**Background**

We run several hundred small assembly cells and repair them ourselves. In many of them a part is fed in from above or from the side, and the gripper's fingers must swing right out of its way. We need a 180-degree pneumatic angular gripper for new cells and replacements, about 1,500 a year. It is a middle-priced product: it should not be the cheapest, but it has to earn its price in upkeep.

**Goals**

- Two fingers swing together, from lying flat (180° between them) to at least 5° past parallel.
- Each finger closes with 0.73 N m at 0.5 MPa, at any angle, because parts differ in width.
- It carries a 0.25 kg part at 0.5 MPa, held by friction 30 mm from the fingers' axes.
- A swing takes 0.3 s at most, at 60 cycles a minute, with jaws of up to 1 kg cm² each and no outside speed control.
- Our fitters replace every seal with hand tools, without resetting the fingers.

**Constraints**

- At every angle, without jaws and fittings: 95 mm in the swing direction, 50 mm across it, 90 mm high. Mass up to 600 g.
- Air at 0.15 to 0.7 MPa, filtered to 5 µm, from a 5/2 valve; −10 to 60 °C.
- M5 air fittings, up to 12 mm across flats, both on one side.
- Existing adapters use M6 screws: four under the base on 34 × 24 mm; two on front and back, 34 mm apart and 27 mm up; two on the side opposite the fittings, 24 mm apart and 20 mm up. The base adapter has a 26 mm spigot, 1 mm high, and a 4 mm pin 17 mm from centre.
- Jaw blanks have a 17 mm wide foot, guided over 2 mm, and two M5 screws 20 mm apart.
- Our magnetic switches clamp themselves in plain grooves 5.2 mm wide and 5.3 mm deep.
- The cells are guarded, so a part may drop if the air fails.

The designer's answer:

**The same moment at every angle**

The hard requirement is 0.73 N m on each finger over the whole swing. At 30 mm that is 24 N. With friction of 0.2 on two jaw faces it holds 2 × 0.2 × 24.3 = 9.7 N, about four times the weight of a 0.25 kg part. The swing is a little over 90° a finger.

The first idea is a crank pin on each finger, running in a cross slot on the piston rod. With a 13 mm stroke the crank is 9 mm long. At 103 N a finger it gives only 103 × 0.009 × cos 46.6° = 0.64 N m at the ends of the swing, just where thin parts are gripped. A longer crank cures that with more stroke, but the moment still drops by 31% towards both ends, and the pin rubs in its slot 120 times a minute. A rack and pinion gives one moment at all angles, so I take that.

One rack could drive one pinion, which drives the other. With 8 mm pitch radii the shafts would then be 16 mm apart, too close for 19 mm bearings side by side. Instead I put teeth on both sides of the rod and a pinion on each side. The shafts lie 24 mm apart, and the side thrusts of the two meshes cancel when both fingers carry load.

The pinions have 20 teeth of module 0.8, so one millimetre of stroke turns a finger 7.16°. A 25 mm bore with a 10 mm rod gives π/4 × (25² − 10²) × 0.5 = 206 N closing, or 206 × 0.008 / 2 = 0.82 N m a finger before friction. A 20 mm bore gives 118 N and would need pinions of at least 12.4 mm radius and a 20 mm stroke. That adds over 11 mm to an 80 mm gripper and breaks the height limit.

Only 0.09 N m is left for friction. Plain bushes would take 0.15 × 110 N × 5 mm = 0.08 N m of it, so each shaft runs in two shielded ball bearings, 10 × 19 × 5.

The worst load comes when one finger alone is blocked while opening at 0.7 MPa: all 344 N passes through one mesh. The round rod leaves its teeth only 5.9 mm wide at the pitch line, so the pinion tooth sees 344 / (5.9 × 0.8 × 0.32) = about 230 MPa. Rack and pinions are C45, which yields above 300 MPa even unhardened. The teeth's hardening, against wear, isn't in the model yet and must go on the drawings. The bearings see about (366 + 92) / 2 = 229 N each, against a static rating of about 800 N. The other pinion backs the rack against the side thrust.

**Packing the cylinder under the shafts**

The cylinder stands under the shafts, in line with the rod. From the base come the end cap, the piston, the seal cover that guides the rod, and the pinions at 51 mm. To save height the piston is a cup, and its rim reaches 3.3 mm up round the cover's boss when the fingers are open. Its rim is 24.5 mm, so only the seal touches the bore. A split magnet ring below the seal works the switches.

The rod must never drag teeth through its guide or seal. The guide is 4 mm long, and the lowest tooth edge stops 0.3 mm above it with the fingers closed. Above that the cover is bored to 11 mm. The cover is brass, against a hard chromed stem.

The bore narrows in steps of 26, 25 and 24 mm. The cap's O-ring, 25.6 mm over, passes its circlip groove in the 26 mm step before a 20° lead-in squeezes it. The cover's ring does the same one step further up. The lower air hole opens into a 26.4 mm relief, so the piston seal doesn't scrape over its edge on the way in.

A urethane bumper on the piston meets the cover and sets the flat position. I allow 0.1 mm of squeeze under air. The arms would touch the body's shoulders only after another 0.37 mm of stroke. The air passes 0.5 mm orifices, which I expect to hold a swing to 0.20 to 0.25 s. At 8.1 rad/s two jaws of 1 kg cm² carry 0.007 J, and with the fingers about 0.01 J reaches the stop.

**Fingers that clear the head**

Each finger is a U round the head. A one-piece U can't be fitted: the shaft is as long as the finger is wide, and its teeth won't pass through an arm. So two arms slide onto the shaft ends, each with a 3 mm key and a set screw over it, and a plate joins them. The arms carry tongues that take the shear, and four M3 screws clamp the plate.

The plate's back sweeps at 19 mm from the shaft. A square head corner would stand at 20.8 mm and be hit; bevelled 8 × 3 mm, it reaches 18.3 mm. With no part between the jaws, the lips of the two plates meet at 93.2° a finger, 13.0 mm of stroke, while the piston is still 0.5 mm above the cap.

The fingers are C45 as well, phosphated. The mass limit allows steel, and the M5 jaw threads, which are used at every changeover, get the plate's full 6 mm.

**Making it, 1,500 times a year**

This volume doesn't repay a casting die for the body, and its bore must be airtight. I saw it from extruded 6061-T6 bar, bore it on the lathe, mill it, hard anodise it and polish the bore. The round pieces are turned, and the arms and plates are milled from flat bar. The pinion's teeth are hobbed in time with its keyways, with a tooth gap on the keyway's centre line, so one shaft serves both sides.

Some thin body walls need a check. Outside each bearing 1 mm remains. The tightest press is 0.021 mm on 19 mm, which stresses it to 0.021 / 19 × 69,000 = 76 MPa, or about 100 MPa at −10 °C; 6061-T6 yields at about 240 MPa. Between the bore and the drilled ends of the side mounting holes there is 0.9 mm, and between the upper port's thread and the mounting hole that runs through below it 1.0 mm. Even a 5 mm disc 0.9 mm thick sees only 0.75 × 0.7 × (2.5 / 0.9)² = 4 MPa from the air.

Both ports are on one side, 8.8 and 33 mm up. A 12 mm hexagon with its corner up stays 0.57 mm below the open finger. Switch leads leave their grooves at the base.

**In through the base, out through the base**

The back bearings are pressed in first. The cover, with the rack already through it, goes up the bore and gets its circlip. A fixture holds the rack by two flats on its foot at the open height while the pinions slide in from the front, keyways up; one tooth out would be 18°. The front bearings follow, then piston, bolt, cap and circlip, and last the arms, keys, plates and screws.

For repair, the cap, piston and cover come out downwards with long-nosed circlip pliers and a hex key. A plain cap would have nothing to grip, and air at the lower port, which pushes it with 344 N at 0.7 MPa, could shoot it at the fitter. So its underside has a blind M3 thread in the centre, and a 20 mm screw in it draws the cap out with the air off. Two threads off centre would give a round cap a position to keep, with nothing to hold it there. Under the recess for the piston bolt the cap is only 2.6 mm thick, so the thread sits in a boss 1.4 mm high, which stays 0.3 mm clear of the adapter's spigot. The thread is 1.5 mm deep, and 0.5 mm of acetal remains above the drill point. The cover slides off over the rod's thinner foot while the rack stays in mesh, so every seal can be changed without losing the timing.

**Against the brief**

- **Swing:** met at the closed end, 6.4° past parallel between the fingers, against 5°. The flat end depends on the bumper's 0.1 mm squeeze, which is to be tested.
- **Moment:** to be tested. I expect 0.74 N m after friction, against 0.73, which is a thin margin. The friction must be summed before release; if it takes over 0.09 N m, the bore must grow.
- **Payload:** 0.25 kg with a factor of four, if the moment is confirmed.
- **Swing time and 60 cycles a minute:** estimated at 0.25 s or less, to be tested with 1 kg cm² jaws. Heavier jaws need speed controllers.
- **Seal replacement:** to be tested. The end cap has its pulling thread and the timing stays, but the handwork is still untried. The cover's circlip sits 34 mm deep, and the cover must be drawn out by its boss.
- **Envelope:** met, at 82 × 45 × 80 mm at the worst angles, against 95 × 50 × 90 mm.
- **Mass:** met, about 510 g against 600 g.
- **Adapters, jaws, fittings and switch grooves:** met for the M6 patterns, the fittings (0.57 mm clear) and the 5.2 × 5.3 mm grooves. The pin hole's 17 mm and the 17 mm jaw channel have only general tolerances, ±0.2 and ±0.1 mm, so pin or foot may not enter. The hole needs a close position to the 26 mm recess, and the channel a plus-only tolerance, once the foot's is known.
- **Air range and temperature:** to be tested, above all starting at 0.15 MPa and sealing at −10 °C.
- **Price:** not costed; the parts must be priced at 1,500 a year before release.

Some weak spots remain. Nothing locks the fingers, so the grip goes with the air, which the brief allows. Tooth play of 0.08 mm becomes 0.25 mm at the jaw seat until load takes it up. The flat position moves 0.36° for every 0.05 mm of bumper squeeze, so it shifts a little with pressure; the buyer must say how much is allowed. Closing on nothing ends steel on steel, and the shock on lips and teeth is still to be worked out.

design.py (build123d, millimetres) builds the pieces and their assembly, and ends with product, the parts list, where each made piece names the folder of its shop programs. Its other words: bodies: what moves as one, the first standing still; joins: how the copies of a body hold; joints: a tree, each at 0 in the pose drawn; stops: copies that meet at the end of a range; couples: gears, screws, belts and cables; order: each copy with the way it comes from, and how far; show: about six seconds of the product at work; stands: false if it is held, hung or bolted down; mounted: what a wall, door or bench holds; yearly: how many are made in a year; spec: the ratings, loads, sizes and flows of such a product; drives: what moves each axis; tools: tool points with their payload; tolerances: datums, sizes and fits that matter, by piece.

FILE: design.py
"""180-degree pneumatic angular gripper, 25 mm bore: a double-sided rack on the piston swings two fingers."""

import math

from build123d import *


# Threads: ISO metric coarse
PITCH = {3: 0.5, 4: 0.7, 5: 0.8, 6: 1.0}
MOUTH = {3: 3.3, 4: 4.4, 5: 5.4, 6: 6.5}  # countersink at each thread
DRILL_POINT = 140
LEAD_IN = 0.3  # chamfer on seats, shaft ends and spigots
SEAL_TAPER = 20  # lead-in that squeezes a seal, degrees to the axis
RUN_OUT = 30  # slope into a relief, degrees to the axis

# Coats. Sizes and tolerances are those of the coated piece
ANODISE = 0.025  # half of it grows outward, so that a diameter changes by the layer's thickness
CHROME = 0.015

# Gearing
MODULE = 0.8
TEETH = 20
PRESSURE_ANGLE = 20
BACKLASH = 0.04  # off each tooth, on pinion and rack
GEAR_WIDTH = 10
TOOTH_CHAMFER = 0.8  # leads the pinion's teeth into its room and into the rack
PITCH_R = MODULE * TEETH / 2
TIP_R = PITCH_R + MODULE
ROOT_R = PITCH_R - 1.25 * MODULE
TOOTH_PITCH = math.pi * MODULE

# Body
BODY_W, BODY_D, BODY_H = 45, 40, 69
BODY_CORNER = 0.8
SHOULDER_Z = 40
HEAD_D = 30
BEVEL_W, BEVEL_H = 8, 3  # clears the plates as they swing over
HEAD_CHAMFER = 0.25
PIVOT_X, PIVOT_Z = 12, 51
SWITCH_W, SWITCH_DEPTH = 5.2, 5.3  # grooves for magnetic switches
SWITCH_X, SWITCH_END_Z = 4.5, 40.5
LABEL_W, LABEL_H, LABEL_T, LABEL_Z = 26, 12, 0.1, 59.7

# Mounting faces, M6
MOUNT = 6
MOUNT_X, MOUNT_Y = 17, 12
FRONT_HOLE_Z, SIDE_HOLE_Z = 27, 20
MOUNT_DEPTH = 12
SIDE_HOLE_DEPTH = 10
TAP_ROOM = 3  # pitches drilled past a blind thread
PIN_D, PIN_DEPTH = 4, 3  # for an ISO 2338 locating pin in the base
PIN_PILOT, PIN_PILOT_DEPTH = 3.8, 3.6

# Air ports for M5 x 0.8 fittings up to 12 across flats
PORT = 5
PORT_Z = {"open": 8.8, "close": 33}
PORT_DEPTH = 5
ORIFICE_D, ORIFICE_DEPTH = 0.5, 10.5  # meters the air both ways, and so sets the speed of the swing

# Cylinder: it narrows in steps, so that each seal meets its lead-in only after it has passed the circlip groove
BORE = 25
CAP_SEAT_D, CAP_SEAT_Z = 26, 3.3  # its mouth is the 26 H9 centring recess
PORT_RELIEF_D, PORT_RELIEF_W = 26.4, 1.4  # keeps the lower orifice's edge off the piston seal on its way in
COVER_SEAT_D, COVER_SEAT_H, COVER_SEAT_Z = 24, 3.8, 41
RACK_HOLE_D, RACK_HOLE_Z = 11, 67.5

# DIN 472 circlips: groove diameter, widest section, lug height, and the height of the groove
CIRCLIP = {CAP_SEAT_D: (27.2, 2.8, 4.4, 1.5), BORE: (26.2, 2.7, 4.4, 34.2)}
CIRCLIP_T, CIRCLIP_GROOVE_W = 1.2, 1.3

# O-rings as (bore, cord), and their grooves
ROD_SEAL, ROD_GROOVE_D = (10, 1.5), 12.45
COVER_SEAL, COVER_GROOVE_D = (21, 1.5), 21.6
CAP_SEAL, CAP_GROOVE_D = (22, 1.5), 22.65
JOINT_SEAL, JOINT_RECESS_D, JOINT_RECESS_H = (4.5, 1), 6.5, 0.78
SEAL_GROOVE_W = 2

# Low-friction pneumatic piston seal with a sprung waist, at its free size, and its groove
PISTON_GROOVE_D, PISTON_GROOVE_W = 18, 2.5
PISTON_SEAL_ID, PISTON_SEAL_OD, PISTON_SEAL_W = 17.8, 25.8, 2.2

# End cap: it seals in the bore, and its rim lies between the bore's lead-in and the circlip
CAP_D, CAP_H = BORE - 0.15, 4.8
CAP_RIM_D, CAP_RIM_H = CAP_SEAT_D - 0.15, 0.6
CAP_GROOVE_Z = 1.8
CAP_RECESS_D, CAP_RECESS_H = 9, 2.2  # takes the head of the piston bolt
PULL_THREAD, PULL_DEPTH = 3, 1.5  # for the screw that draws the cap out
PULL_BOSS_D, PULL_BOSS_H = 10, 1.4  # gives that thread its depth, and clears the adapter's spigot
CAP_Z = CIRCLIP[CAP_SEAT_D][3] + CIRCLIP_T

# Piston: a cup that reaches round the rod guide, with the bumper on its floor. Only its seal touches the bore
PISTON_D, PISTON_H = BORE - 0.5, 8.4
PISTON_Z = 21  # fingers open
PISTON_GROOVE_Z = 4.65
MAGNET_OD, MAGNET_ID, MAGNET_H = 24.4, 19.5, 2.5
MAGNET_GROOVE_Z, MAGNET_GROOVE_W = 1, 2.65
PILOT_D, PILOT_H, WEB_H = 9, 2, 1.7
CUP_D, CUP_FLOOR = 15.2, WEB_H + PILOT_H
BUMPER_OD, BUMPER_ID, BUMPER_T = CUP_D - 0.1, 10.6, 1.5
BUMPER_SQUEEZE = 0.1  # under air, with the fingers level
BUMPER_Z = PISTON_Z + CUP_FLOOR
BARB_D, BARB_H = CUP_D + 0.7, 0.4  # the bumper's rim, which snaps into an undercut of the cup
UNDERCUT_D, UNDERCUT_H = BARB_D + 0.1, BARB_H + 0.1
BOLT, BOLT_L, BOLT_HOLE_D = 4, 8, 4.3

# Rack, which is the piston rod too. The rod seal goes on over its foot, and never meets a tooth
ROD = 10
RACK_D, RACK_L = ROD - 0.04, 44
RACK_Z = PISTON_Z + WEB_H
RACK_PITCH_X = PIVOT_X - PITCH_R
RACK_GAPS = [PIVOT_Z - RACK_Z + (k - 1.5) * TOOTH_PITCH for k in range(9)]
RACK_THREAD_DEPTH = 8
RACK_NOSE = 0.5
FOOT_D, FOOT_H = PILOT_D - 0.04, PILOT_H + 0.3  # centres the piston, and is thinner than the rod seal's bore
FOOT_FLATS = 8  # parallel to the teeth: they clock the rack while the pinions go in

# Seal cover. Its guide ends below the lowest tooth of the closed rack, and above that its bore is clear of the rack.
# When one finger alone bears on the work, the other pinion backs the rack
COVER_D, COVER_FLANGE_H = COVER_SEAT_D - 0.02, 5.4
COVER_BOSS_D = 14.5
COVER_Z = BUMPER_Z + BUMPER_T - BUMPER_SQUEEZE
COVER_H = COVER_SEAT_Z - COVER_Z
COVER_GROOVE_Z = COVER_H - SEAL_GROOVE_W - 0.9
COVER_LIP_D, ROD_GROOVE_Z = ROD + 0.2, 0.8
GUIDE_Z, GUIDE_H = ROD_GROOVE_Z + SEAL_GROOVE_W, 4

# Shielded ball bearings 6800-ZZ with C3 play: the outer ring is pressed, the inner one slides on its journal
SHAFT, BEARING_OD, BEARING_W = 10, 19, 5
INNER_RING_OD, OUTER_RING_ID = 12.9, 13.3
BEARING_Y = HEAD_D / 2 - BEARING_W
BEARING_SEAT_D = BEARING_OD - 0.01  # M7
GEAR_HOLE_D = 17.9  # lets the teeth pass, and leaves the seats a shoulder

# Fingers
FINGER_W, FINGER_H = 45, 21
ARM_T = 6.5
ARM_L = 19  # shaft to joint face
ARM_NOSE, ARM_NOSE_R = 10, 11
ARM_Y = (FINGER_W - ARM_T) / 2
BOSS_D, BOSS_H = 12.5, (FINGER_W - HEAD_D) / 2 - ARM_T  # bears on the bearing's inner ring
GROOVE_W, GROOVE_H = 6, 1.1
GROOVE_L, GROOVE_R = 8.4, 1.6  # one at each end, which leaves the jaw threads the plate's full thickness
TONGUE_W, TONGUE_H = GROOVE_W - 0.1, 1
TONGUE_CHAMFER = 0.2
PLATE_T, LIP_H, CHANNEL_W = 6, 2, 17
JAW_THREAD, JAW_HOLE_Y = 5, 10  # M5 for the user's jaws
SCREW, SCREW_L, SCREW_Z = 3, 8, 5
SCREW_HOLE_D, SCREW_SEAT_D, SCREW_SEAT_H = 3.2, 5.8, 3.2
SCREW_SEAT_CHAMFER = 0.15
SCREW_THREAD_DEPTH = 6.5
SET_SCREW_L = 4  # locks the key and holds the arm on its shaft

# Pinion shafts, with DIN 6885 keyways and DIN 332 centre holes
SHAFT_END_D = SHAFT - 0.02
JOURNAL_D = SHAFT - 0.01  # g6, for the bearings
COLLAR_D, COLLAR_Y = 12, BEARING_Y - 0.1  # stops the shaft, and is too short to be clamped between the bearings
RELIEF_D, RELIEF_W = 9.6, 0.9
KEY, KEY_L = 3, 6
KEY_FLOOR, KEY_ROOF = SHAFT / 2 - 1.8, SHAFT / 2 + 1.4
CENTRE_D, CENTRE_PILOT_D, CENTRE_DEPTH, CENTRE_ANGLE = 3.15, 1.5, 3, 60

# Travel: from level until the lips of the two plates meet, 93 degrees a finger and 13 mm of stroke
LIP_X = ARM_L + PLATE_T + LIP_H
SWING = math.degrees(math.acos(-PIVOT_X / math.hypot(LIP_X, FINGER_H / 2)) - math.atan2(FINGER_H / 2, LIP_X))
STROKE = math.radians(SWING) * PITCH_R

# Ratings
RATED_MPA, MOST_MPA = 0.5, 0.7
CLOSING_AREA = math.pi / 4 * (BORE**2 - ROD**2)
GRIP_NM = 0.73  # each finger, at the rated pressure
SWING_SECONDS = 0.2

UP = (Align.CENTER, Align.CENTER, Align.MIN)
DOWN = (Align.CENTER, Align.CENTER, Align.MAX)


def core(size):
    """Tap drill of a thread."""
    return size - PITCH[size]


def drilled(size, depth):
    """Depth of the tap drill under a blind thread."""
    return depth + TAP_ROOM * PITCH[size]


def point(d, angle=DRILL_POINT):
    """Length of a drill's point, or of a cone that is d across."""
    return d / 2 / math.tan(math.radians(angle / 2))


def taper(d, other_d, angle=SEAL_TAPER):
    """Length of the cone between two diameters."""
    return abs(d - other_d) / 2 / math.tan(math.radians(angle))


def countersink(d, angle=90):
    """Cuts a cone down from each current location; the two hole features below work the same way."""
    Cone(0, d / 2, point(d, angle), align=DOWN, mode=Mode.SUBTRACT)


def blind_hole(d, depth):
    Cylinder(d / 2, depth, align=DOWN, mode=Mode.SUBTRACT)
    with Locations((0, 0, -depth)):
        countersink(d, DRILL_POINT)


def tapped_hole(size, depth, blind=True):
    Cylinder(size / 2, depth, align=DOWN, mode=Mode.SUBTRACT)
    countersink(MOUTH[size])
    if blind:
        blind_hole(core(size), drilled(size, depth))


def ring_groove(inner_d, outer_d, z, width):
    with BuildSketch(Plane.XZ) as section:
        with Locations((inner_d / 2, z)):
            Rectangle((outer_d - inner_d) / 2, width, align=Align.MIN)
    revolve(section.sketch, Axis.Z, mode=Mode.SUBTRACT)


def turned(outline, mode=Mode.ADD):
    """Revolves an outline of (diameter, z) points, closed along the axis."""
    with BuildSketch(Plane.XZ) as section:
        Polygon((0, outline[0][1]), *[(d / 2, z) for d, z in outline], (0, outline[-1][1]), align=None)
    revolve(section.sketch, Axis.Z, mode=mode)


def rims(part, d, *heights):
    """The round edges of one diameter at these heights."""
    return [e for e in part.edges().filter_by(GeomType.CIRCLE)
            if abs(2 * e.radius - d) < 1e-4 and any(abs(e.arc_center.Z - z) < 1e-4 for z in heights)]


HEAD_OUTLINE = [(BODY_W / 2, SHOULDER_Z), (BODY_W / 2, BODY_H - BEVEL_H), (BODY_W / 2 - BEVEL_W, BODY_H),
                (BEVEL_W - BODY_W / 2, BODY_H), (-BODY_W / 2, BODY_H - BEVEL_H), (-BODY_W / 2, SHOULDER_Z)]
CYLINDER_OUTLINE = [(CAP_SEAT_D + 2 * LEAD_IN, 0), (CAP_SEAT_D, LEAD_IN), (CAP_SEAT_D, CAP_SEAT_Z), (BORE, CAP_SEAT_Z + taper(CAP_SEAT_D, BORE)),
                    (BORE, COVER_SEAT_Z - COVER_SEAT_H - taper(BORE, COVER_SEAT_D)), (COVER_SEAT_D, COVER_SEAT_Z - COVER_SEAT_H),
                    (COVER_SEAT_D, COVER_SEAT_Z)]
PORT_RELIEF_Z = PORT_Z["open"] - PORT_RELIEF_W / 2
PORT_RELIEF_OUTLINE = [(BORE, PORT_RELIEF_Z - taper(PORT_RELIEF_D, BORE, RUN_OUT)), (PORT_RELIEF_D, PORT_RELIEF_Z),
                       (PORT_RELIEF_D, PORT_RELIEF_Z + PORT_RELIEF_W), (BORE, PORT_RELIEF_Z + PORT_RELIEF_W + taper(PORT_RELIEF_D, BORE))]


def make_body():
    with BuildPart() as body:
        with BuildSketch(Plane.XZ):
            Polygon(*HEAD_OUTLINE, align=None)
        extrude(amount=HEAD_D / 2, both=True)
        chamfer(body.edges().filter_by(Plane.XZ).filter_by(lambda edge: edge.center().Z > SHOULDER_Z + 1), HEAD_CHAMFER)
        with BuildSketch():
            RectangleRounded(BODY_W, BODY_D, BODY_CORNER)
        extrude(amount=SHOULDER_Z)

        # Cylinder: cap seat, bore, cover seat, relief at the lower port, circlip grooves and the rack's passage
        turned(CYLINDER_OUTLINE, Mode.SUBTRACT)
        turned(PORT_RELIEF_OUTLINE, Mode.SUBTRACT)
        for seat, (groove, _, _, z) in CIRCLIP.items():
            ring_groove(seat - 1, groove, z, CIRCLIP_GROOVE_W)
        Cylinder(RACK_HOLE_D / 2, RACK_HOLE_Z, align=UP, mode=Mode.SUBTRACT)

        # Front and back: switch grooves, bearing seats and mounting threads
        for face in (Plane.XZ, Plane.XZ.rotated((0, 0, 180))):
            with BuildSketch(face.offset(BODY_D / 2)):
                with Locations((-SWITCH_X, 0), (SWITCH_X, 0)):
                    SlotCenterToCenter(2 * SWITCH_END_Z, SWITCH_W, rotation=90)
            extrude(amount=-SWITCH_DEPTH, mode=Mode.SUBTRACT)
            with Locations(face.offset(HEAD_D / 2)), Locations((-PIVOT_X, PIVOT_Z), (PIVOT_X, PIVOT_Z)):
                CounterBoreHole(GEAR_HOLE_D / 2, BEARING_SEAT_D / 2, BEARING_W, HEAD_D / 2)
                countersink(BEARING_SEAT_D + 2 * LEAD_IN)
            with Locations(face.offset(BODY_D / 2)), Locations((-MOUNT_X, FRONT_HOLE_Z), (MOUNT_X, FRONT_HOLE_Z)):
                tapped_hole(MOUNT, MOUNT_DEPTH, blind=False)
                Hole(core(MOUNT) / 2, BODY_D / 2)

        # Left side: mounting threads
        with Locations(*[Plane((-BODY_W / 2, y, SIDE_HOLE_Z), z_dir=(-1, 0, 0)) for y in (-MOUNT_Y, MOUNT_Y)]):
            tapped_hole(MOUNT, SIDE_HOLE_DEPTH)

        # Right side: air ports
        with Locations(*[Plane((BODY_W / 2, 0, z), z_dir=(1, 0, 0)) for z in PORT_Z.values()]):
            tapped_hole(PORT, PORT_DEPTH)
            blind_hole(ORIFICE_D, ORIFICE_DEPTH)

        # Base: mounting threads and pin hole
        with Locations(Plane.XY.reverse()), GridLocations(2 * MOUNT_X, 2 * MOUNT_Y, 2, 2):
            tapped_hole(MOUNT, MOUNT_DEPTH)
        with Locations(Plane((-MOUNT_X, 0, 0), z_dir=(0, 0, -1))):
            CounterSinkHole(PIN_D / 2, PIN_D / 2 + LEAD_IN, PIN_DEPTH, 90)
            blind_hole(PIN_PILOT, PIN_PILOT_DEPTH)
    return body.part


def make_piston():
    with BuildPart() as piston:
        Cylinder(PISTON_D / 2, PISTON_H, align=UP)
        ring_groove(PISTON_GROOVE_D, BORE, PISTON_GROOVE_Z, PISTON_GROOVE_W)
        ring_groove(MAGNET_ID, BORE, MAGNET_GROOVE_Z, MAGNET_GROOVE_W)
        with Locations((0, 0, PISTON_H)):
            CounterBoreHole(PILOT_D / 2, CUP_D / 2, PISTON_H - CUP_FLOOR, PISTON_H - WEB_H)
            Hole(BOLT_HOLE_D / 2, PISTON_H)
        ring_groove(CUP_D - 1, UNDERCUT_D, CUP_FLOOR, UNDERCUT_H)
        chamfer(rims(piston, PISTON_D, 0, PISTON_H) + rims(piston, CUP_D, PISTON_H) + rims(piston, PILOT_D, CUP_FLOOR), LEAD_IN)
    return piston.part


def make_rack():
    slope = math.tan(math.radians(PRESSURE_ANGLE))
    root, tip = RACK_PITCH_X - 1.25 * MODULE, RACK_PITCH_X + MODULE
    half_gap = lambda x: TOOTH_PITCH / 4 + BACKLASH / 2 + (x - RACK_PITCH_X) * slope
    with BuildPart() as rack:
        turned([(FOOT_D - 2 * LEAD_IN, 0), (FOOT_D, LEAD_IN), (FOOT_D, FOOT_H), (RACK_D, FOOT_H + taper(RACK_D, FOOT_D)),
                (RACK_D, RACK_L - RACK_NOSE), (RACK_D - 2 * RACK_NOSE, RACK_L)])

        # Two level rows of teeth, their tips cut flat, and the flats on the foot
        out = ROD / 2
        with BuildSketch(Plane.XZ):
            with Locations(*[(0, z) for z in RACK_GAPS]):
                Polygon((root, -half_gap(root)), (out, -half_gap(out)), (out, half_gap(out)), (root, half_gap(root)), align=None)
            with Locations((tip, RACK_GAPS[0])):
                Rectangle(out - tip, RACK_L, align=Align.MIN)
            with Locations((FOOT_FLATS / 2, 0)):
                Rectangle(out - FOOT_FLATS / 2, PILOT_H, align=Align.MIN)
            mirror(about=Plane.YZ)
        extrude(amount=ROD, both=True, mode=Mode.SUBTRACT)

        # Foot: seat of the joint seal, and the piston bolt's thread
        with Locations(Plane.XY.reverse()):
            Hole(JOINT_RECESS_D / 2, JOINT_RECESS_H)
            tapped_hole(BOLT, RACK_THREAD_DEPTH)
    return rack.part


def gear_outline():
    """Involute teeth, with a gap on each axis."""
    base = PITCH_R * math.cos(math.radians(PRESSURE_ANGLE))
    involute = lambda r: math.sqrt((r / base) ** 2 - 1) - math.acos(base / r)
    half_tooth = lambda r: (TOOTH_PITCH / 2 - BACKLASH) / (2 * PITCH_R) + involute(PITCH_R) - involute(max(r, base))
    at = lambda r, side: (r * math.cos(half_tooth(r)), side * r * math.sin(half_tooth(r)))
    flank = [base + (TIP_R - base) * share for share in (0, 0.1, 0.3, 0.6, 1)]
    with BuildSketch() as tooth:
        with BuildLine():
            for side in (-1, 1):
                Polyline((0, 0), at(base, side))
                Spline(*[at(r, side) for r in flank])
            ThreePointArc(at(TIP_R, -1), (TIP_R, 0), at(TIP_R, 1))
        make_face()
    with BuildSketch() as gear:
        Circle(ROOT_R)
        with PolarLocations(0, TEETH, start_angle=180 / TEETH):
            add(tooth.sketch)
    return gear.sketch


def make_pinion():
    end = FINGER_W / 2
    with BuildPart() as pinion:
        extrude(gear_outline(), GEAR_WIDTH / 2, both=True)
        flat_d, land = 2 * (TIP_R - TOOTH_CHAMFER), GEAR_WIDTH / 2
        turned([(flat_d, -land), (flat_d + 2 * land, 0), (flat_d, land)], Mode.INTERSECT)
        Cylinder(COLLAR_D / 2, 2 * COLLAR_Y)
        Cylinder(JOURNAL_D / 2, HEAD_D)
        Cylinder(SHAFT_END_D / 2, FINGER_W)
        chamfer(rims(pinion, SHAFT_END_D, -end, end), LEAD_IN)
        for z in (COLLAR_Y, -COLLAR_Y - RELIEF_W):
            ring_groove(RELIEF_D, SHAFT + 1, z, RELIEF_W)

        # Open keyways, timed to a tooth gap
        with BuildSketch(Plane.XZ.offset(-KEY_FLOOR)):
            with Locations((0, -end), (0, end)):
                SlotCenterToCenter(2 * KEY_L, KEY, rotation=90)
        extrude(amount=-KEY, mode=Mode.SUBTRACT)

        with Locations(Plane.XY.offset(end), Plane.XY.reverse().offset(end)):
            countersink(CENTRE_D, CENTRE_ANGLE)
            blind_hole(CENTRE_PILOT_D, CENTRE_DEPTH)
    return pinion.part


COVER_RELIEF_OUTLINE = [(ROD, GUIDE_Z + GUIDE_H), (RACK_HOLE_D, GUIDE_Z + GUIDE_H + taper(RACK_HOLE_D, ROD, RUN_OUT)), (RACK_HOLE_D, COVER_H)]
CAP_OUTLINE = [(PULL_BOSS_D, -PULL_BOSS_H), (PULL_BOSS_D, 0), (CAP_RIM_D, 0), (CAP_RIM_D, CAP_RIM_H), (CAP_D, CAP_RIM_H + taper(CAP_RIM_D, CAP_D)), (CAP_D, CAP_H - LEAD_IN), (CAP_D - 2 * LEAD_IN, CAP_H)]


def make_seal_cover():
    with BuildPart() as cover:
        Cylinder(COVER_BOSS_D / 2, COVER_H, align=UP)
        with Locations((0, 0, COVER_H)):
            Cylinder(COVER_D / 2, COVER_FLANGE_H, align=DOWN)
        with Locations(Plane.XY.reverse()):
            CounterBoreHole(ROD / 2, COVER_LIP_D / 2, ROD_GROOVE_Z, COVER_H)
        turned(COVER_RELIEF_OUTLINE, Mode.SUBTRACT)
        ring_groove(COVER_GROOVE_D, COVER_SEAT_D, COVER_GROOVE_Z, SEAL_GROOVE_W)
        ring_groove(ROD - 1, ROD_GROOVE_D, ROD_GROOVE_Z, SEAL_GROOVE_W)
        chamfer(rims(cover, COVER_D, COVER_H) + rims(cover, COVER_BOSS_D, 0) + rims(cover, COVER_LIP_D, 0) + rims(cover, RACK_HOLE_D, COVER_H), LEAD_IN)
    return cover.part


def make_end_cap():
    with BuildPart() as cap:
        turned(CAP_OUTLINE)
        ring_groove(CAP_GROOVE_D, CAP_SEAT_D, CAP_GROOVE_Z, SEAL_GROOVE_W)
        with Locations((0, 0, CAP_H)):
            Hole(CAP_RECESS_D / 2, CAP_RECESS_H)
        with Locations(Plane.XY.reverse().offset(PULL_BOSS_H)):
            tapped_hole(PULL_THREAD, PULL_DEPTH)
    return cap.part


def make_bumper():
    with BuildPart() as bumper:
        Cylinder(BUMPER_OD / 2, BUMPER_T, align=UP)
        Cylinder(BARB_D / 2, BARB_H, align=UP)
        Hole(BUMPER_ID / 2, BUMPER_T)
    return bumper.part


ARM_CORNER_X = ARM_NOSE_R - ARM_NOSE - math.sqrt(ARM_NOSE_R**2 - (FINGER_H / 2) ** 2)  # where the nose meets the flats


def make_left_hand_arm():
    top = FINGER_H / 2
    with BuildPart() as arm:
        with BuildSketch(Plane.XZ):
            with BuildLine():
                Polyline((ARM_CORNER_X, -top), (ARM_L, -top), (ARM_L, top), (ARM_CORNER_X, top))
                ThreePointArc((ARM_CORNER_X, top), (-ARM_NOSE, 0), (ARM_CORNER_X, -top))
            make_face()
            with Locations((ARM_L, 0)):
                Rectangle(2 * TONGUE_H, TONGUE_W)
        extrude(amount=ARM_T / 2, both=True)
        chamfer(arm.edges().filter_by(Axis.Y).group_by(Axis.X)[-1], TONGUE_CHAMFER)
        with BuildSketch(Plane.XZ.offset(ARM_T / 2)):
            Circle(BOSS_D / 2)
        extrude(amount=BOSS_H)

        # Bore and keyway
        with Locations(Plane.XZ.offset(ARM_T / 2 + BOSS_H), Plane.XZ.reverse().offset(ARM_T / 2)):
            CounterSinkHole(SHAFT / 2, SHAFT / 2 + LEAD_IN, ARM_T, 90)
        Box(KEY, 2 * ARM_T, KEY_ROOF, align=UP, mode=Mode.SUBTRACT)

        # Threads for the plate's screws and for the set screw over the key
        with Locations(*[Plane((ARM_L, 0, z), z_dir=(1, 0, 0)) for z in (-SCREW_Z, SCREW_Z)]):
            tapped_hole(SCREW, SCREW_THREAD_DEPTH)
        with Locations((0, 0, top)):
            tapped_hole(SCREW, top - KEY_ROOF, blind=False)
    return arm.part


def make_right_hand_arm():
    with BuildPart() as arm:
        add(make_left_hand_arm())
        mirror(about=Plane.XZ, mode=Mode.REPLACE)
    return arm.part


def make_finger_plate():
    with BuildPart() as plate:
        Box(FINGER_W, FINGER_H, PLATE_T + LIP_H, align=UP)
        with Locations((0, 0, PLATE_T)):
            Box(FINGER_W, CHANNEL_W, LIP_H, align=UP, mode=Mode.SUBTRACT)
        with BuildSketch():
            with GridLocations(FINGER_W, 0, 2, 1):
                RectangleRounded(2 * GROOVE_L, GROOVE_W, GROOVE_R)
        extrude(amount=GROOVE_H, mode=Mode.SUBTRACT)
        with Locations((0, 0, PLATE_T)):
            with GridLocations(2 * ARM_Y, 2 * SCREW_Z, 2, 2):
                CounterBoreHole(SCREW_HOLE_D / 2, SCREW_SEAT_D / 2, SCREW_SEAT_H, PLATE_T)
                countersink(SCREW_SEAT_D + 2 * SCREW_SEAT_CHAMFER)
            with GridLocations(2 * JAW_HOLE_Y, 0, 2, 1):
                tapped_hole(JAW_THREAD, PLATE_T, blind=False)
    return plate.part


# Bought parts


def make_ring(outer_d, inner_d, height, edge=0.0):
    with BuildPart() as ring:
        Cylinder(outer_d / 2, height, align=UP)
        Hole(inner_d / 2, height)
        if edge:
            chamfer(rims(ring, outer_d, 0, height), edge)
    return ring.part


def make_o_ring(bore, cord):
    with BuildPart() as ring:
        Torus((bore + cord) / 2, cord / 2)
    return ring.part


def make_piston_seal():
    bead = 1.4
    with BuildPart() as seal:
        with BuildSketch(Plane.XZ):
            with Locations(((PISTON_SEAL_ID + PISTON_SEAL_OD) / 4, 0)):
                Rectangle((PISTON_SEAL_OD - PISTON_SEAL_ID) / 2 - bead, bead / 2)
            with Locations(((PISTON_SEAL_ID + bead) / 2, 0), ((PISTON_SEAL_OD - bead) / 2, 0)):
                SlotOverall(PISTON_SEAL_W, bead, rotation=90)
        revolve(axis=Axis.Z)
    return seal.part


def make_magnet():
    with BuildPart() as magnet:
        add(make_ring(MAGNET_OD, MAGNET_ID, MAGNET_H))
        Box(MAGNET_OD, 0.3, MAGNET_H, align=(Align.MIN, Align.CENTER, Align.MIN), mode=Mode.SUBTRACT)  # split, to open over the piston
    return magnet.part


def make_circlip(seat):
    groove, widest, lug, _ = CIRCLIP[seat]
    narrowest, eye_d, eye_angle = 1.4, 2, 24
    with BuildPart() as clip:
        with BuildSketch():
            Circle(groove / 2)
            with Locations(((widest - narrowest) / 2, 0)):
                Circle((groove - widest - narrowest) / 2, mode=Mode.SUBTRACT)
            eyes = PolarLocations((groove - lug) / 2 - 0.1, 2, -eye_angle, 4 * eye_angle).local_locations
            with Locations((groove / 2, 0)):
                Rectangle(2 * lug, 2 * eyes[1].position.Y, mode=Mode.SUBTRACT)
            with Locations(*eyes):
                Circle(lug / 2 - 0.1)
                Circle(eye_d / 2, mode=Mode.SUBTRACT)
        extrude(amount=CIRCLIP_T)
    return clip.part


def hex_socket(across_flats, z, depth):
    with BuildSketch(Plane.XY.offset(z)) as socket:
        RegularPolygon(across_flats / 2, 6, major_radius=False)
    extrude(socket.sketch, -depth, mode=Mode.SUBTRACT)


def make_cap_screw():
    head_d, key = 5.5, 2.5
    with BuildPart() as screw:
        Cylinder(head_d / 2, SCREW, align=UP)
        Cylinder(SCREW / 2, SCREW_L, align=DOWN)
        chamfer(rims(screw, head_d, SCREW), 0.1 * SCREW)
        chamfer(rims(screw, SCREW, -SCREW_L), 0.12 * SCREW)
        hex_socket(key, SCREW, 0.55 * SCREW)
    return screw.part


def make_button_screw():
    head_d, head_h, rim_h, crown_d, key = 7.6, 2.2, 0.35, 3.2, 2.5
    with BuildPart() as screw:
        with BuildSketch(Plane.XZ):
            with BuildLine():
                Polyline((crown_d / 2, head_h), (0, head_h), (0, 0), (head_d / 2, 0), (head_d / 2, rim_h))
                RadiusArc((head_d / 2, rim_h), (crown_d / 2, head_h), -BOLT)
            make_face()
        revolve(axis=Axis.Z)
        Cylinder(BOLT / 2, BOLT_L, align=DOWN)
        chamfer(rims(screw, BOLT, -BOLT_L), 0.12 * BOLT)
        hex_socket(key, head_h, 0.6 * head_h)
    return screw.part


def make_set_screw():
    with BuildPart() as screw:
        Cylinder(SCREW / 2, SET_SCREW_L, align=DOWN)
        chamfer(rims(screw, SCREW, -SET_SCREW_L), 0.12 * SCREW)
        hex_socket(SCREW / 2, 0, SCREW / 2)
    return screw.part


def make_key():
    with BuildPart() as key:
        Box(KEY, KEY_L, KEY, align=UP)
    return key.part


def make_label():
    with BuildPart() as label:
        with BuildSketch():
            RectangleRounded(LABEL_W, LABEL_H, 0.5)
        extrude(amount=LABEL_T)
    return label.part


if __name__ == "__main__":
    pinion, plate = make_pinion(), make_finger_plate()
    left_hand_arm, right_hand_arm = make_left_hand_arm(), make_right_hand_arm()
    key, set_screw, screw = make_key(), make_set_screw(), make_cap_screw()
    inner_ring = make_ring(INNER_RING_OD, SHAFT, BEARING_W)
    outer_ring = make_ring(BEARING_OD, OUTER_RING_ID, BEARING_W, LEAD_IN)

    # The left finger is the right one turned half round the bore
    fingers = [Rot(0, 0, turn) * Pos(PIVOT_X, 0, PIVOT_Z) for turn in (0, 180)]
    plates = [finger * Plane((ARM_L, 0, 0), x_dir=(0, 1, 0), z_dir=(1, 0, 0)).location for finger in fingers]
    bearings = [finger * Pos(0, side * BEARING_Y) * Rot(-90 * side, 0, 0) for finger in fingers for side in (-1, 1)]
    screw_seats = [Pos(x, y, PLATE_T - SCREW_SEAT_H) for x in (-ARM_Y, ARM_Y) for y in (-SCREW_Z, SCREW_Z)]

    assembly = Compound(children=[
        Pos(0, 0, 0) * make_body(),  # Body-1
        Plane((-BODY_W / 2, 0, LABEL_Z), x_dir=(0, -1, 0), z_dir=(-1, 0, 0)).location * make_label(),  # Type label-1
        Pos(0, 0, COVER_Z) * make_seal_cover(),  # Seal cover-1
        Pos(0, 0, COVER_Z + ROD_GROOVE_Z + SEAL_GROOVE_W / 2) * make_o_ring(*ROD_SEAL),  # Rod seal-1
        Pos(0, 0, COVER_Z + COVER_GROOVE_Z + SEAL_GROOVE_W / 2) * make_o_ring(*COVER_SEAL),  # Cover seal-1
        Pos(0, 0, CIRCLIP[BORE][3]) * make_circlip(BORE),  # Cover circlip-1
        Pos(0, 0, CAP_Z) * make_end_cap(),  # End cap-1
        Pos(0, 0, CAP_Z + CAP_GROOVE_Z + SEAL_GROOVE_W / 2) * make_o_ring(*CAP_SEAL),  # Cap seal-1
        Pos(0, 0, CAP_Z - CIRCLIP_T) * make_circlip(CAP_SEAT_D),  # Cap circlip-1
        Pos(0, 0, PISTON_Z) * make_piston(),  # Piston-1
        Pos(0, 0, PISTON_Z + PISTON_GROOVE_Z + PISTON_GROOVE_W / 2) * make_piston_seal(),  # Piston seal-1
        Pos(0, 0, PISTON_Z + MAGNET_GROOVE_Z) * make_magnet(),  # Magnet ring-1
        Pos(0, 0, BUMPER_Z) * make_bumper(),  # Bumper-1
        Pos(0, 0, RACK_Z) * make_rack(),  # Rack-1
        Pos(0, 0, RACK_Z + JOINT_RECESS_H / 2) * make_o_ring(*JOINT_SEAL),  # Joint seal-1
        Pos(0, 0, PISTON_Z) * Rot(180, 0, 0) * make_button_screw(),  # Piston bolt, thread lock-1
        *[finger * Rot(90, 0, 0) * pinion for finger in fingers],  # Pinion shaft
        *[seat * outer_ring for seat in bearings],  # Bearing outer ring
        *[seat * inner_ring for seat in bearings],  # Bearing inner ring
        *[finger * Pos(0, ARM_Y) * left_hand_arm for finger in fingers],  # Finger arm LH
        *[finger * Pos(0, -ARM_Y) * right_hand_arm for finger in fingers],  # Finger arm RH
        *[finger * Pos(0, side * (FINGER_W - KEY_L) / 2, KEY_FLOOR) * key for finger in fingers for side in (-1, 1)],  # Key
        *[finger * Pos(0, side * ARM_Y, KEY_FLOOR + KEY + SET_SCREW_L) * set_screw for finger in fingers for side in (-1, 1)],  # Set screw, thread lock
        *[place * plate for place in plates],  # Finger plate
        *[place * seat * screw for place in plates for seat in screw_seats],  # Finger screw, thread lock
    ])


SET_SCREWS, FINGER_SCREWS = "Set screw, thread lock", "Finger screw, thread lock"


def copies(name, *numbers):
    return [f"{name}-{n}" for n in numbers]


def finger_copies(n):
    pair, four = (2 * n - 1, 2 * n), range(4 * n - 3, 4 * n + 1)
    return [f"Pinion shaft-{n}", f"Finger arm LH-{n}", f"Finger arm RH-{n}", f"Finger plate-{n}", *copies("Bearing inner ring", *pair),
            *copies("Key", *pair), *copies(SET_SCREWS, *pair), *copies(FINGER_SCREWS, *four)]


def o_ring(size):
    return {"bought": "ORING {}x{}".format(*size), "material": "rubber NBR", "finish": "black rubber"}


def circlip(seat):
    return {"bought": f"internal circlip DIN 472 {seat}x{CIRCLIP_T}", "material": "spring steel", "finish": "nickel", "flexible": True}


BEARING = f"shielded ball bearing 6800-ZZ C3, {SHAFT} x {BEARING_OD} x {BEARING_W}"
FINGER_FINISH = "#77736e phosphated steel"
AIR = {"of": "air", "bar": 10 * MOST_MPA, "bore": ORIFICE_D}
MID_BORE = [-ROD, 0, PISTON_Z + (PISTON_H - STROKE) / 2]  # under the piston when open, over it when closed
PORTS = {port: [BODY_W / 2 - 1, 0, z] for port, z in PORT_Z.items()}
KEYWAY_PLACE, TONGUE_PLACE = 0.012, 0.02  # each flank, plus or minus
FRONT, BACK, BELOW, ABOVE = [0, -1, 0], [0, 1, 0], [0, 0, -1], [0, 0, 1]

product = {
    "name": "180-degree pneumatic angular gripper, 25 mm bore",
    "yearly": 1500,
    "pieces": {
        "Body": {"folder": "body", "material": "aluminium 6061-T6", "finish": "anodised aluminium"},
        "Piston": {"folder": "piston", "material": "aluminium 6061-T6", "finish": "anodised aluminium"},
        "Rack": {"folder": "rack", "material": "steel C45", "finish": "chrome"},
        "Pinion shaft": {"folder": "pinion", "material": "steel C45", "finish": "blackened steel"},
        "Seal cover": {"folder": "seal_cover", "material": "brass C360", "finish": "brass"},
        "End cap": {"folder": "end_cap", "material": "acetal (POM)", "finish": "black plastic"},
        "Bumper": {"folder": "bumper", "material": "TPU", "finish": "#d8b060 plastic"},  # urethane, 95 Shore A
        "Finger arm LH": {"folder": "left_hand_arm", "material": "steel C45", "finish": FINGER_FINISH},
        "Finger arm RH": {"folder": "right_hand_arm", "material": "steel C45", "finish": FINGER_FINISH},
        "Finger plate": {"folder": "finger_plate", "material": "steel C45", "finish": FINGER_FINISH},
        "Bearing outer ring": {"bought": BEARING, "material": "bearing steel 100Cr6", "finish": "steel", "grams": 3.8},  # with its balls and shields
        "Bearing inner ring": {"bought": BEARING, "material": "bearing steel 100Cr6", "finish": "steel", "grams": 1.7},
        "Key": {"bought": f"parallel key DIN 6885 B {KEY}x{KEY}x{KEY_L}", "material": "steel C45", "finish": "blackened steel"},
        SET_SCREWS: {"bought": f"ISO4026 M{SCREW}x{SET_SCREW_L}", "material": "alloy steel 42CrMo4", "finish": "nickel"},
        FINGER_SCREWS: {"bought": f"ISO4762 M{SCREW}x{SCREW_L}", "material": "alloy steel 42CrMo4", "finish": "nickel"},
        "Piston bolt, thread lock": {"bought": f"ISO7380 M{BOLT}x{BOLT_L}", "material": "stainless steel 304", "finish": "stainless steel"},
        "Piston seal": {"bought": f"double-acting pneumatic piston seal {BORE} x {PISTON_GROOVE_D} x {PISTON_SEAL_W}", "material": "rubber NBR",
                        "finish": "black rubber"},
        "Rod seal": o_ring(ROD_SEAL),
        "Cover seal": o_ring(COVER_SEAL),
        "Cap seal": o_ring(CAP_SEAL),
        "Joint seal": o_ring(JOINT_SEAL),
        "Cover circlip": circlip(BORE),
        "Cap circlip": circlip(CAP_SEAT_D),
        "Magnet ring": {"bought": f"split rubber magnet ring {MAGNET_OD} x {MAGNET_ID} x {MAGNET_H}", "material": "rubber NBR",
                        "finish": "#3a322e rubber", "grams": 1.5},  # the rubber is filled with ferrite
        "Type label": {"bought": f"self-adhesive polyester label {LABEL_W} x {LABEL_H}", "material": "PET", "finish": "#7d8387 plastic"},
    },
    "bodies": {
        "body": ["Body-1"],
        "piston": ["Piston-1", "Piston seal-1", "Magnet ring-1", "Bumper-1", "Rack-1", "Joint seal-1", "Piston bolt, thread lock-1"],
        "right finger": finger_copies(1),
        "left finger": finger_copies(2),
    },
    "joins": [
        ["Type label-1", "Body-1", "glue"],
        ["Bumper-1", "Piston-1", "snap"],
        *[[f"Bearing outer ring-{n}", "Body-1", "press"] for n in (1, 2, 3, 4)],
    ],
    "joints": [
        {"name": "piston", "type": "slide", "on": "body", "moves": "piston", "at": [0, 0, COVER_Z], "axis": ABOVE, "range": [-STROKE, 0]},
        {"name": "right finger", "type": "hinge", "on": "body", "moves": "right finger", "at": [PIVOT_X, 0, PIVOT_Z], "axis": FRONT, "range": [0, SWING]},
        {"name": "left finger", "type": "hinge", "on": "body", "moves": "left finger", "at": [-PIVOT_X, 0, PIVOT_Z], "axis": BACK, "range": [0, SWING]},
    ],
    "couples": [
        {"follows": "right finger", "drive": "piston", "ratio": -SWING / STROKE, "between": ["Pinion shaft-1", "Rack-1"]},
        {"follows": "left finger", "drive": "piston", "ratio": -SWING / STROKE, "between": ["Pinion shaft-2", "Rack-1"]},
    ],
    "stops": [  # closed on nothing, the lips meet while the piston is still 0.5 mm above the cap
        {"joint": "piston", "at": 0, "between": ["Bumper-1", "Seal cover-1"]},
        {"joint": "piston", "at": -STROKE, "between": ["Finger plate-1", "Finger plate-2"]},
    ],
    # Supply: air at 0.15 to 0.7 MPa, filtered to 5 um, from the host's 5/2 valve; the lower port opens the fingers, the upper one closes them.
    # The orifices hold a swing to 0.2 s or more at any pressure, so that the stops take about 0.01 J with jaws of 1 kg cm2 a finger.
    # Heavier jaws are slowed further by the host's meter-out speed controllers in the ports.
    # There is no electric part: the magnet ring works the user's switches in the grooves.
    # The drive's forces are the cylinder's closing ones, before seal friction; it opens with a fifth more
    "drives": [{"joint": "piston", "by": ["Body-1", "Piston-1"], "rated": round(RATED_MPA * CLOSING_AREA),
                "peak": round(MOST_MPA * CLOSING_AREA), "speed": STROKE / SWING_SECONDS}],
    "tools": [{"on": "Finger plate-1", "at": [PIVOT_X + ARM_L + PLATE_T, 0, PIVOT_Z], "payload_kg": 0.25}],
    "order": [
        {"put": ["Body-1"]},
        *[{"put": [f"Bearing outer ring-{n}", f"Bearing inner ring-{n}"], "from": BACK, "travel": 20} for n in (2, 3)],
        {"group": "cover", "steps": [
            {"put": ["Seal cover-1"]},
            {"put": ["Rod seal-1"], "from": BELOW, "travel": 10},
            {"put": ["Cover seal-1"], "from": ABOVE, "travel": 10},
            {"put": ["Rack-1"], "from": ABOVE, "travel": 25},  # greased, foot first: only its taper and plain stem pass the rod seal
        ]},
        {"put": ["@cover"], "from": BELOW, "travel": 75},
        {"put": ["Cover circlip-1"], "from": BELOW, "travel": 45},  # pushed up a thin sleeve, which spares the bore
        # A fixture holds the rack by its flats at the open height. Keyways up, each shaft finds its back bearing before its teeth meet the rack
        {"put": copies("Pinion shaft", 1, 2), "from": FRONT, "travel": 50},
        *[{"put": [f"Bearing outer ring-{n}", f"Bearing inner ring-{n}"], "from": FRONT, "travel": 20} for n in (1, 4)],
        {"put": ["Joint seal-1"], "from": BELOW, "travel": 30},
        {"group": "piston", "steps": [
            {"put": ["Piston-1"]},
            {"put": ["Piston seal-1"], "from": ABOVE, "travel": 10},
            {"put": ["Magnet ring-1"], "from": BELOW, "travel": 10},
            {"put": ["Bumper-1"], "from": ABOVE, "travel": 10},
        ]},
        {"put": ["@piston"], "from": BELOW, "travel": 35},
        {"put": ["Piston bolt, thread lock-1"], "from": BELOW, "travel": 35},  # 1.5 N m; the two meshes keep the rack from turning
        {"group": "cap", "steps": [{"put": ["End cap-1"]}, {"put": ["Cap seal-1"], "from": ABOVE, "travel": 10}]},
        {"put": ["@cap"], "from": BELOW, "travel": 15},
        {"put": ["Cap circlip-1"], "from": BELOW, "travel": 10},
        {"put": ["Type label-1"], "from": [-1, 0, 0], "travel": 10},
        {"put": ["Finger arm RH-1", "Finger arm LH-2"], "from": FRONT, "travel": 15},
        {"put": ["Finger arm LH-1", "Finger arm RH-2"], "from": BACK, "travel": 15},
        {"put": copies("Key", 1, 4), "from": FRONT, "travel": 12},
        {"put": copies("Key", 2, 3), "from": BACK, "travel": 12},
        {"put": ["Finger plate-1"], "from": [1, 0, 0], "travel": 15},
        {"put": copies(FINGER_SCREWS, 1, 2, 3, 4), "from": [1, 0, 0], "travel": 15},
        {"put": ["Finger plate-2"], "from": [-1, 0, 0], "travel": 15},
        {"put": copies(FINGER_SCREWS, 5, 6, 7, 8), "from": [-1, 0, 0], "travel": 15},
        {"put": copies(SET_SCREWS, 1, 2, 3, 4), "from": ABOVE, "travel": 15},
    ],
    "show": [
        {"move": {"piston": -STROKE}, "seconds": 1.5},
        {"move": {"piston": -STROKE}, "seconds": 0.7},
        {"move": {"piston": 0}, "seconds": 1.5},
        {"move": {"piston": -STROKE * 90 / SWING}, "seconds": 0.7},
        {"move": {"piston": -STROKE * 90 / SWING}, "seconds": 0.9},
        {"move": {"piston": 0}, "seconds": 0.7},
    ],
    "stands": False,
    "mounted": ["Body-1"],
    "spec": {
        "size": [2 * (PIVOT_X + LIP_X), FINGER_W, BODY_H],
        "grams": 510,
        "mates": [["Body-1", "M6"], ["Body-1", "M5"], ["Finger plate-1", "M5"], ["Finger plate-2", "M5"], ["End cap-1", "M3"]],
        "work": [{"drive": "piston", "by": "fluid", "out": "right finger", "travel": 93, "newtons": 1000 * GRIP_NM,
                  "rated": round(RATED_MPA * CLOSING_AREA)}],
        "loads": [{"in": "Body-1", "bar": 10 * MOST_MPA},
                  *[{"joint": finger, "newton_metres": GRIP_NM * MOST_MPA / RATED_MPA} for finger in ("right finger", "left finger")]],
        "flows": [  # each port feeds its own side of the piston, and the piston seal shuts it off from the other
            {**AIR, "in": PORTS["open"], "out": MID_BORE, "open": {"piston": 0}, "shut": {"piston": -STROKE}},
            {**AIR, "in": PORTS["close"], "out": MID_BORE, "open": {"piston": -STROKE}, "shut": {"piston": 0}},
        ],
        "celsius": [-10, 60],
    },
    "tolerances": {
        "Body": {"general": "ISO 2768-mK", "datums": [[MOUNT_X, PIN_D + 1, 0], [0, COVER_SEAT_D / 2, COVER_SEAT_Z - 2]], "features": [
            *[{"at": [0, BORE / 2, z], "size": "H8", "ra": 0.4} for z in (CAP_Z + CAP_GROOVE_Z + SEAL_GROOVE_W / 2, PISTON_Z)],
            *[{"at": [0, CAP_SEAT_D / 2, z], "size": "H9"} for z in (1, CAP_Z + CAP_RIM_H / 2)],
            *[{"at": [0, groove / 2, z + CIRCLIP_GROOVE_W / 2], "size": "H12"} for groove, _, _, z in CIRCLIP.values()],
            {"at": [0, COVER_SEAT_D / 2, COVER_SEAT_Z - 2], "size": "H8", "ra": 0.8},
            {"at": [-MOUNT_X, 0, PIN_DEPTH / 2], "size": "H9"},
            {"at": [0, ROD, COVER_SEAT_Z], "place": 0.05},
            *[{"at": [MOUNT_X, side * (BODY_D / 2 - 2), SHOULDER_Z], "place": 0.05} for side in (-1, 1)],
            *[{"at": [x, 0, PIVOT_Z + GEAR_HOLE_D / 2], "size": "H9"} for x in (-PIVOT_X, PIVOT_X)],
            *[{"at": [x, y, PIVOT_Z + BEARING_SEAT_D / 2], "size": [-0.011, 0.01], "position": 0.05}
              for x in (-PIVOT_X, PIVOT_X) for y in (-BEARING_Y - 2, BEARING_Y + 2)],
            *[{"at": [PIVOT_X, y, PIVOT_Z + (GEAR_HOLE_D + BEARING_SEAT_D) / 4], "place": 0.05} for y in (-BEARING_Y, BEARING_Y)]]},
        # The keyways' flanks time the finger: the teeth are hobbed from them, with a gap on their centre line
        "Pinion shaft": {"general": "ISO 2768-fH", "features": [
            *[{"at": [JOURNAL_D / 2, 0, z], "size": [-0.004, 0.005], "ra": 0.4} for z in (-BEARING_Y - 3, BEARING_Y + 3)],
            *[{"at": [SHAFT_END_D / 2, 0, z], "size": "js6"} for z in (-ARM_Y, ARM_Y)],
            *[{"at": [0, (COLLAR_D + SHAFT) / 4, z], "place": 0.03} for z in (-COLLAR_Y, COLLAR_Y)],
            *[{"at": [x, KEY_FLOOR + 0.7, z], "place": KEYWAY_PLACE} for x in (-KEY / 2, KEY / 2) for z in (-ARM_Y, ARM_Y)]]},
        "Rack": {"general": "ISO 2768-fH", "features": [
            {"at": [0, RACK_D / 2, STROKE], "size": "h6", "ra": 0.2},
            {"at": [0, FOOT_D / 2, PILOT_H / 2], "size": "h7", "position": 0.03},
            {"at": [0, JOINT_RECESS_D / 2 - 0.5, JOINT_RECESS_H], "place": 0.02}]},
        "Seal cover": {"general": "ISO 2768-fH", "features": [
            {"at": [ROD / 2, 0, GUIDE_Z + GUIDE_H / 2], "size": "H7", "position": 0.02, "ra": 0.8},
            *[{"at": [COVER_D / 2, 0, z], "size": "h7"} for z in (COVER_GROOVE_Z - 0.4, COVER_GROOVE_Z + SEAL_GROOVE_W + 0.3)],
            {"at": [ROD_GROOVE_D / 2, 0, ROD_GROOVE_Z + SEAL_GROOVE_W / 2], "size": "H9"},
            {"at": [COVER_GROOVE_D / 2, 0, COVER_GROOVE_Z + SEAL_GROOVE_W / 2], "size": "h9"},
            {"at": [COVER_BOSS_D / 2 - 1, 0, 0], "place": 0.05}]},
        "Piston": {"general": "ISO 2768-fH", "datums": [[0, PILOT_D / 2 - 1, WEB_H], [PILOT_D / 2, 0, WEB_H + PILOT_H / 2]], "features": [
            {"at": [PILOT_D / 2, 0, WEB_H + PILOT_H / 2], "size": "H8"},
            *[{"at": [d / 2, 0, PISTON_GROOVE_Z + z], "size": "h9", "position": 0.03} for d, z in ((PISTON_D, -0.5), (PISTON_GROOVE_D, 1))],
            {"at": [MAGNET_ID / 2, 0, MAGNET_GROOVE_Z + 1], "size": "h11"},
            *[{"at": [d / 2, 0, CUP_FLOOR + z], "size": "JS11"} for d, z in ((UNDERCUT_D, UNDERCUT_H / 2), (CUP_D, 1))],
            {"at": [CUP_D / 2 - 1, 0, CUP_FLOOR], "place": 0.03}]},
        "End cap": {"general": "ISO 2768-fH", "features": [
            {"at": [CAP_RIM_D / 2, 0, CAP_RIM_H / 2], "size": "h10"},
            {"at": [CAP_D / 2, 0, CAP_GROOVE_Z + SEAL_GROOVE_W + 0.3], "size": "h10"},
            {"at": [CAP_GROOVE_D / 2, 0, CAP_GROOVE_Z + SEAL_GROOVE_W / 2], "size": "h10"}]},
        "Bumper": {"general": "ISO 2768-mK", "features": [{"at": [BUMPER_OD / 2 - 1, 0, BUMPER_T], "place": 0.05}]},
        # Keyway and tongue are both held to the bore and the joint face, so that the two arms of a finger lie alike
        **{arm: {"general": "ISO 2768-fH", "datums": [[ARM_L, 0, FINGER_H / 2 - 1], [SHAFT / 2, 0, 0]], "features": [
            {"at": [SHAFT / 2, 0, 0], "size": "H7"},
            *[{"at": [x, ARM_T / 3, KEY_ROOF - 0.7], "place": KEYWAY_PLACE} for x in (-KEY / 2, KEY / 2)],
            *[{"at": [ARM_L + TONGUE_H / 2, 0, z], "place": TONGUE_PLACE} for z in (-TONGUE_W / 2, TONGUE_W / 2)]]}
           for arm in ("Finger arm LH", "Finger arm RH")},
        "Finger plate": {"general": "ISO 2768-fH", "features": [
            {"at": [x, y, GROOVE_H / 2], "place": TONGUE_PLACE} for x in (-ARM_Y, ARM_Y) for y in (-GROOVE_W / 2, GROOVE_W / 2)]},
    },
}
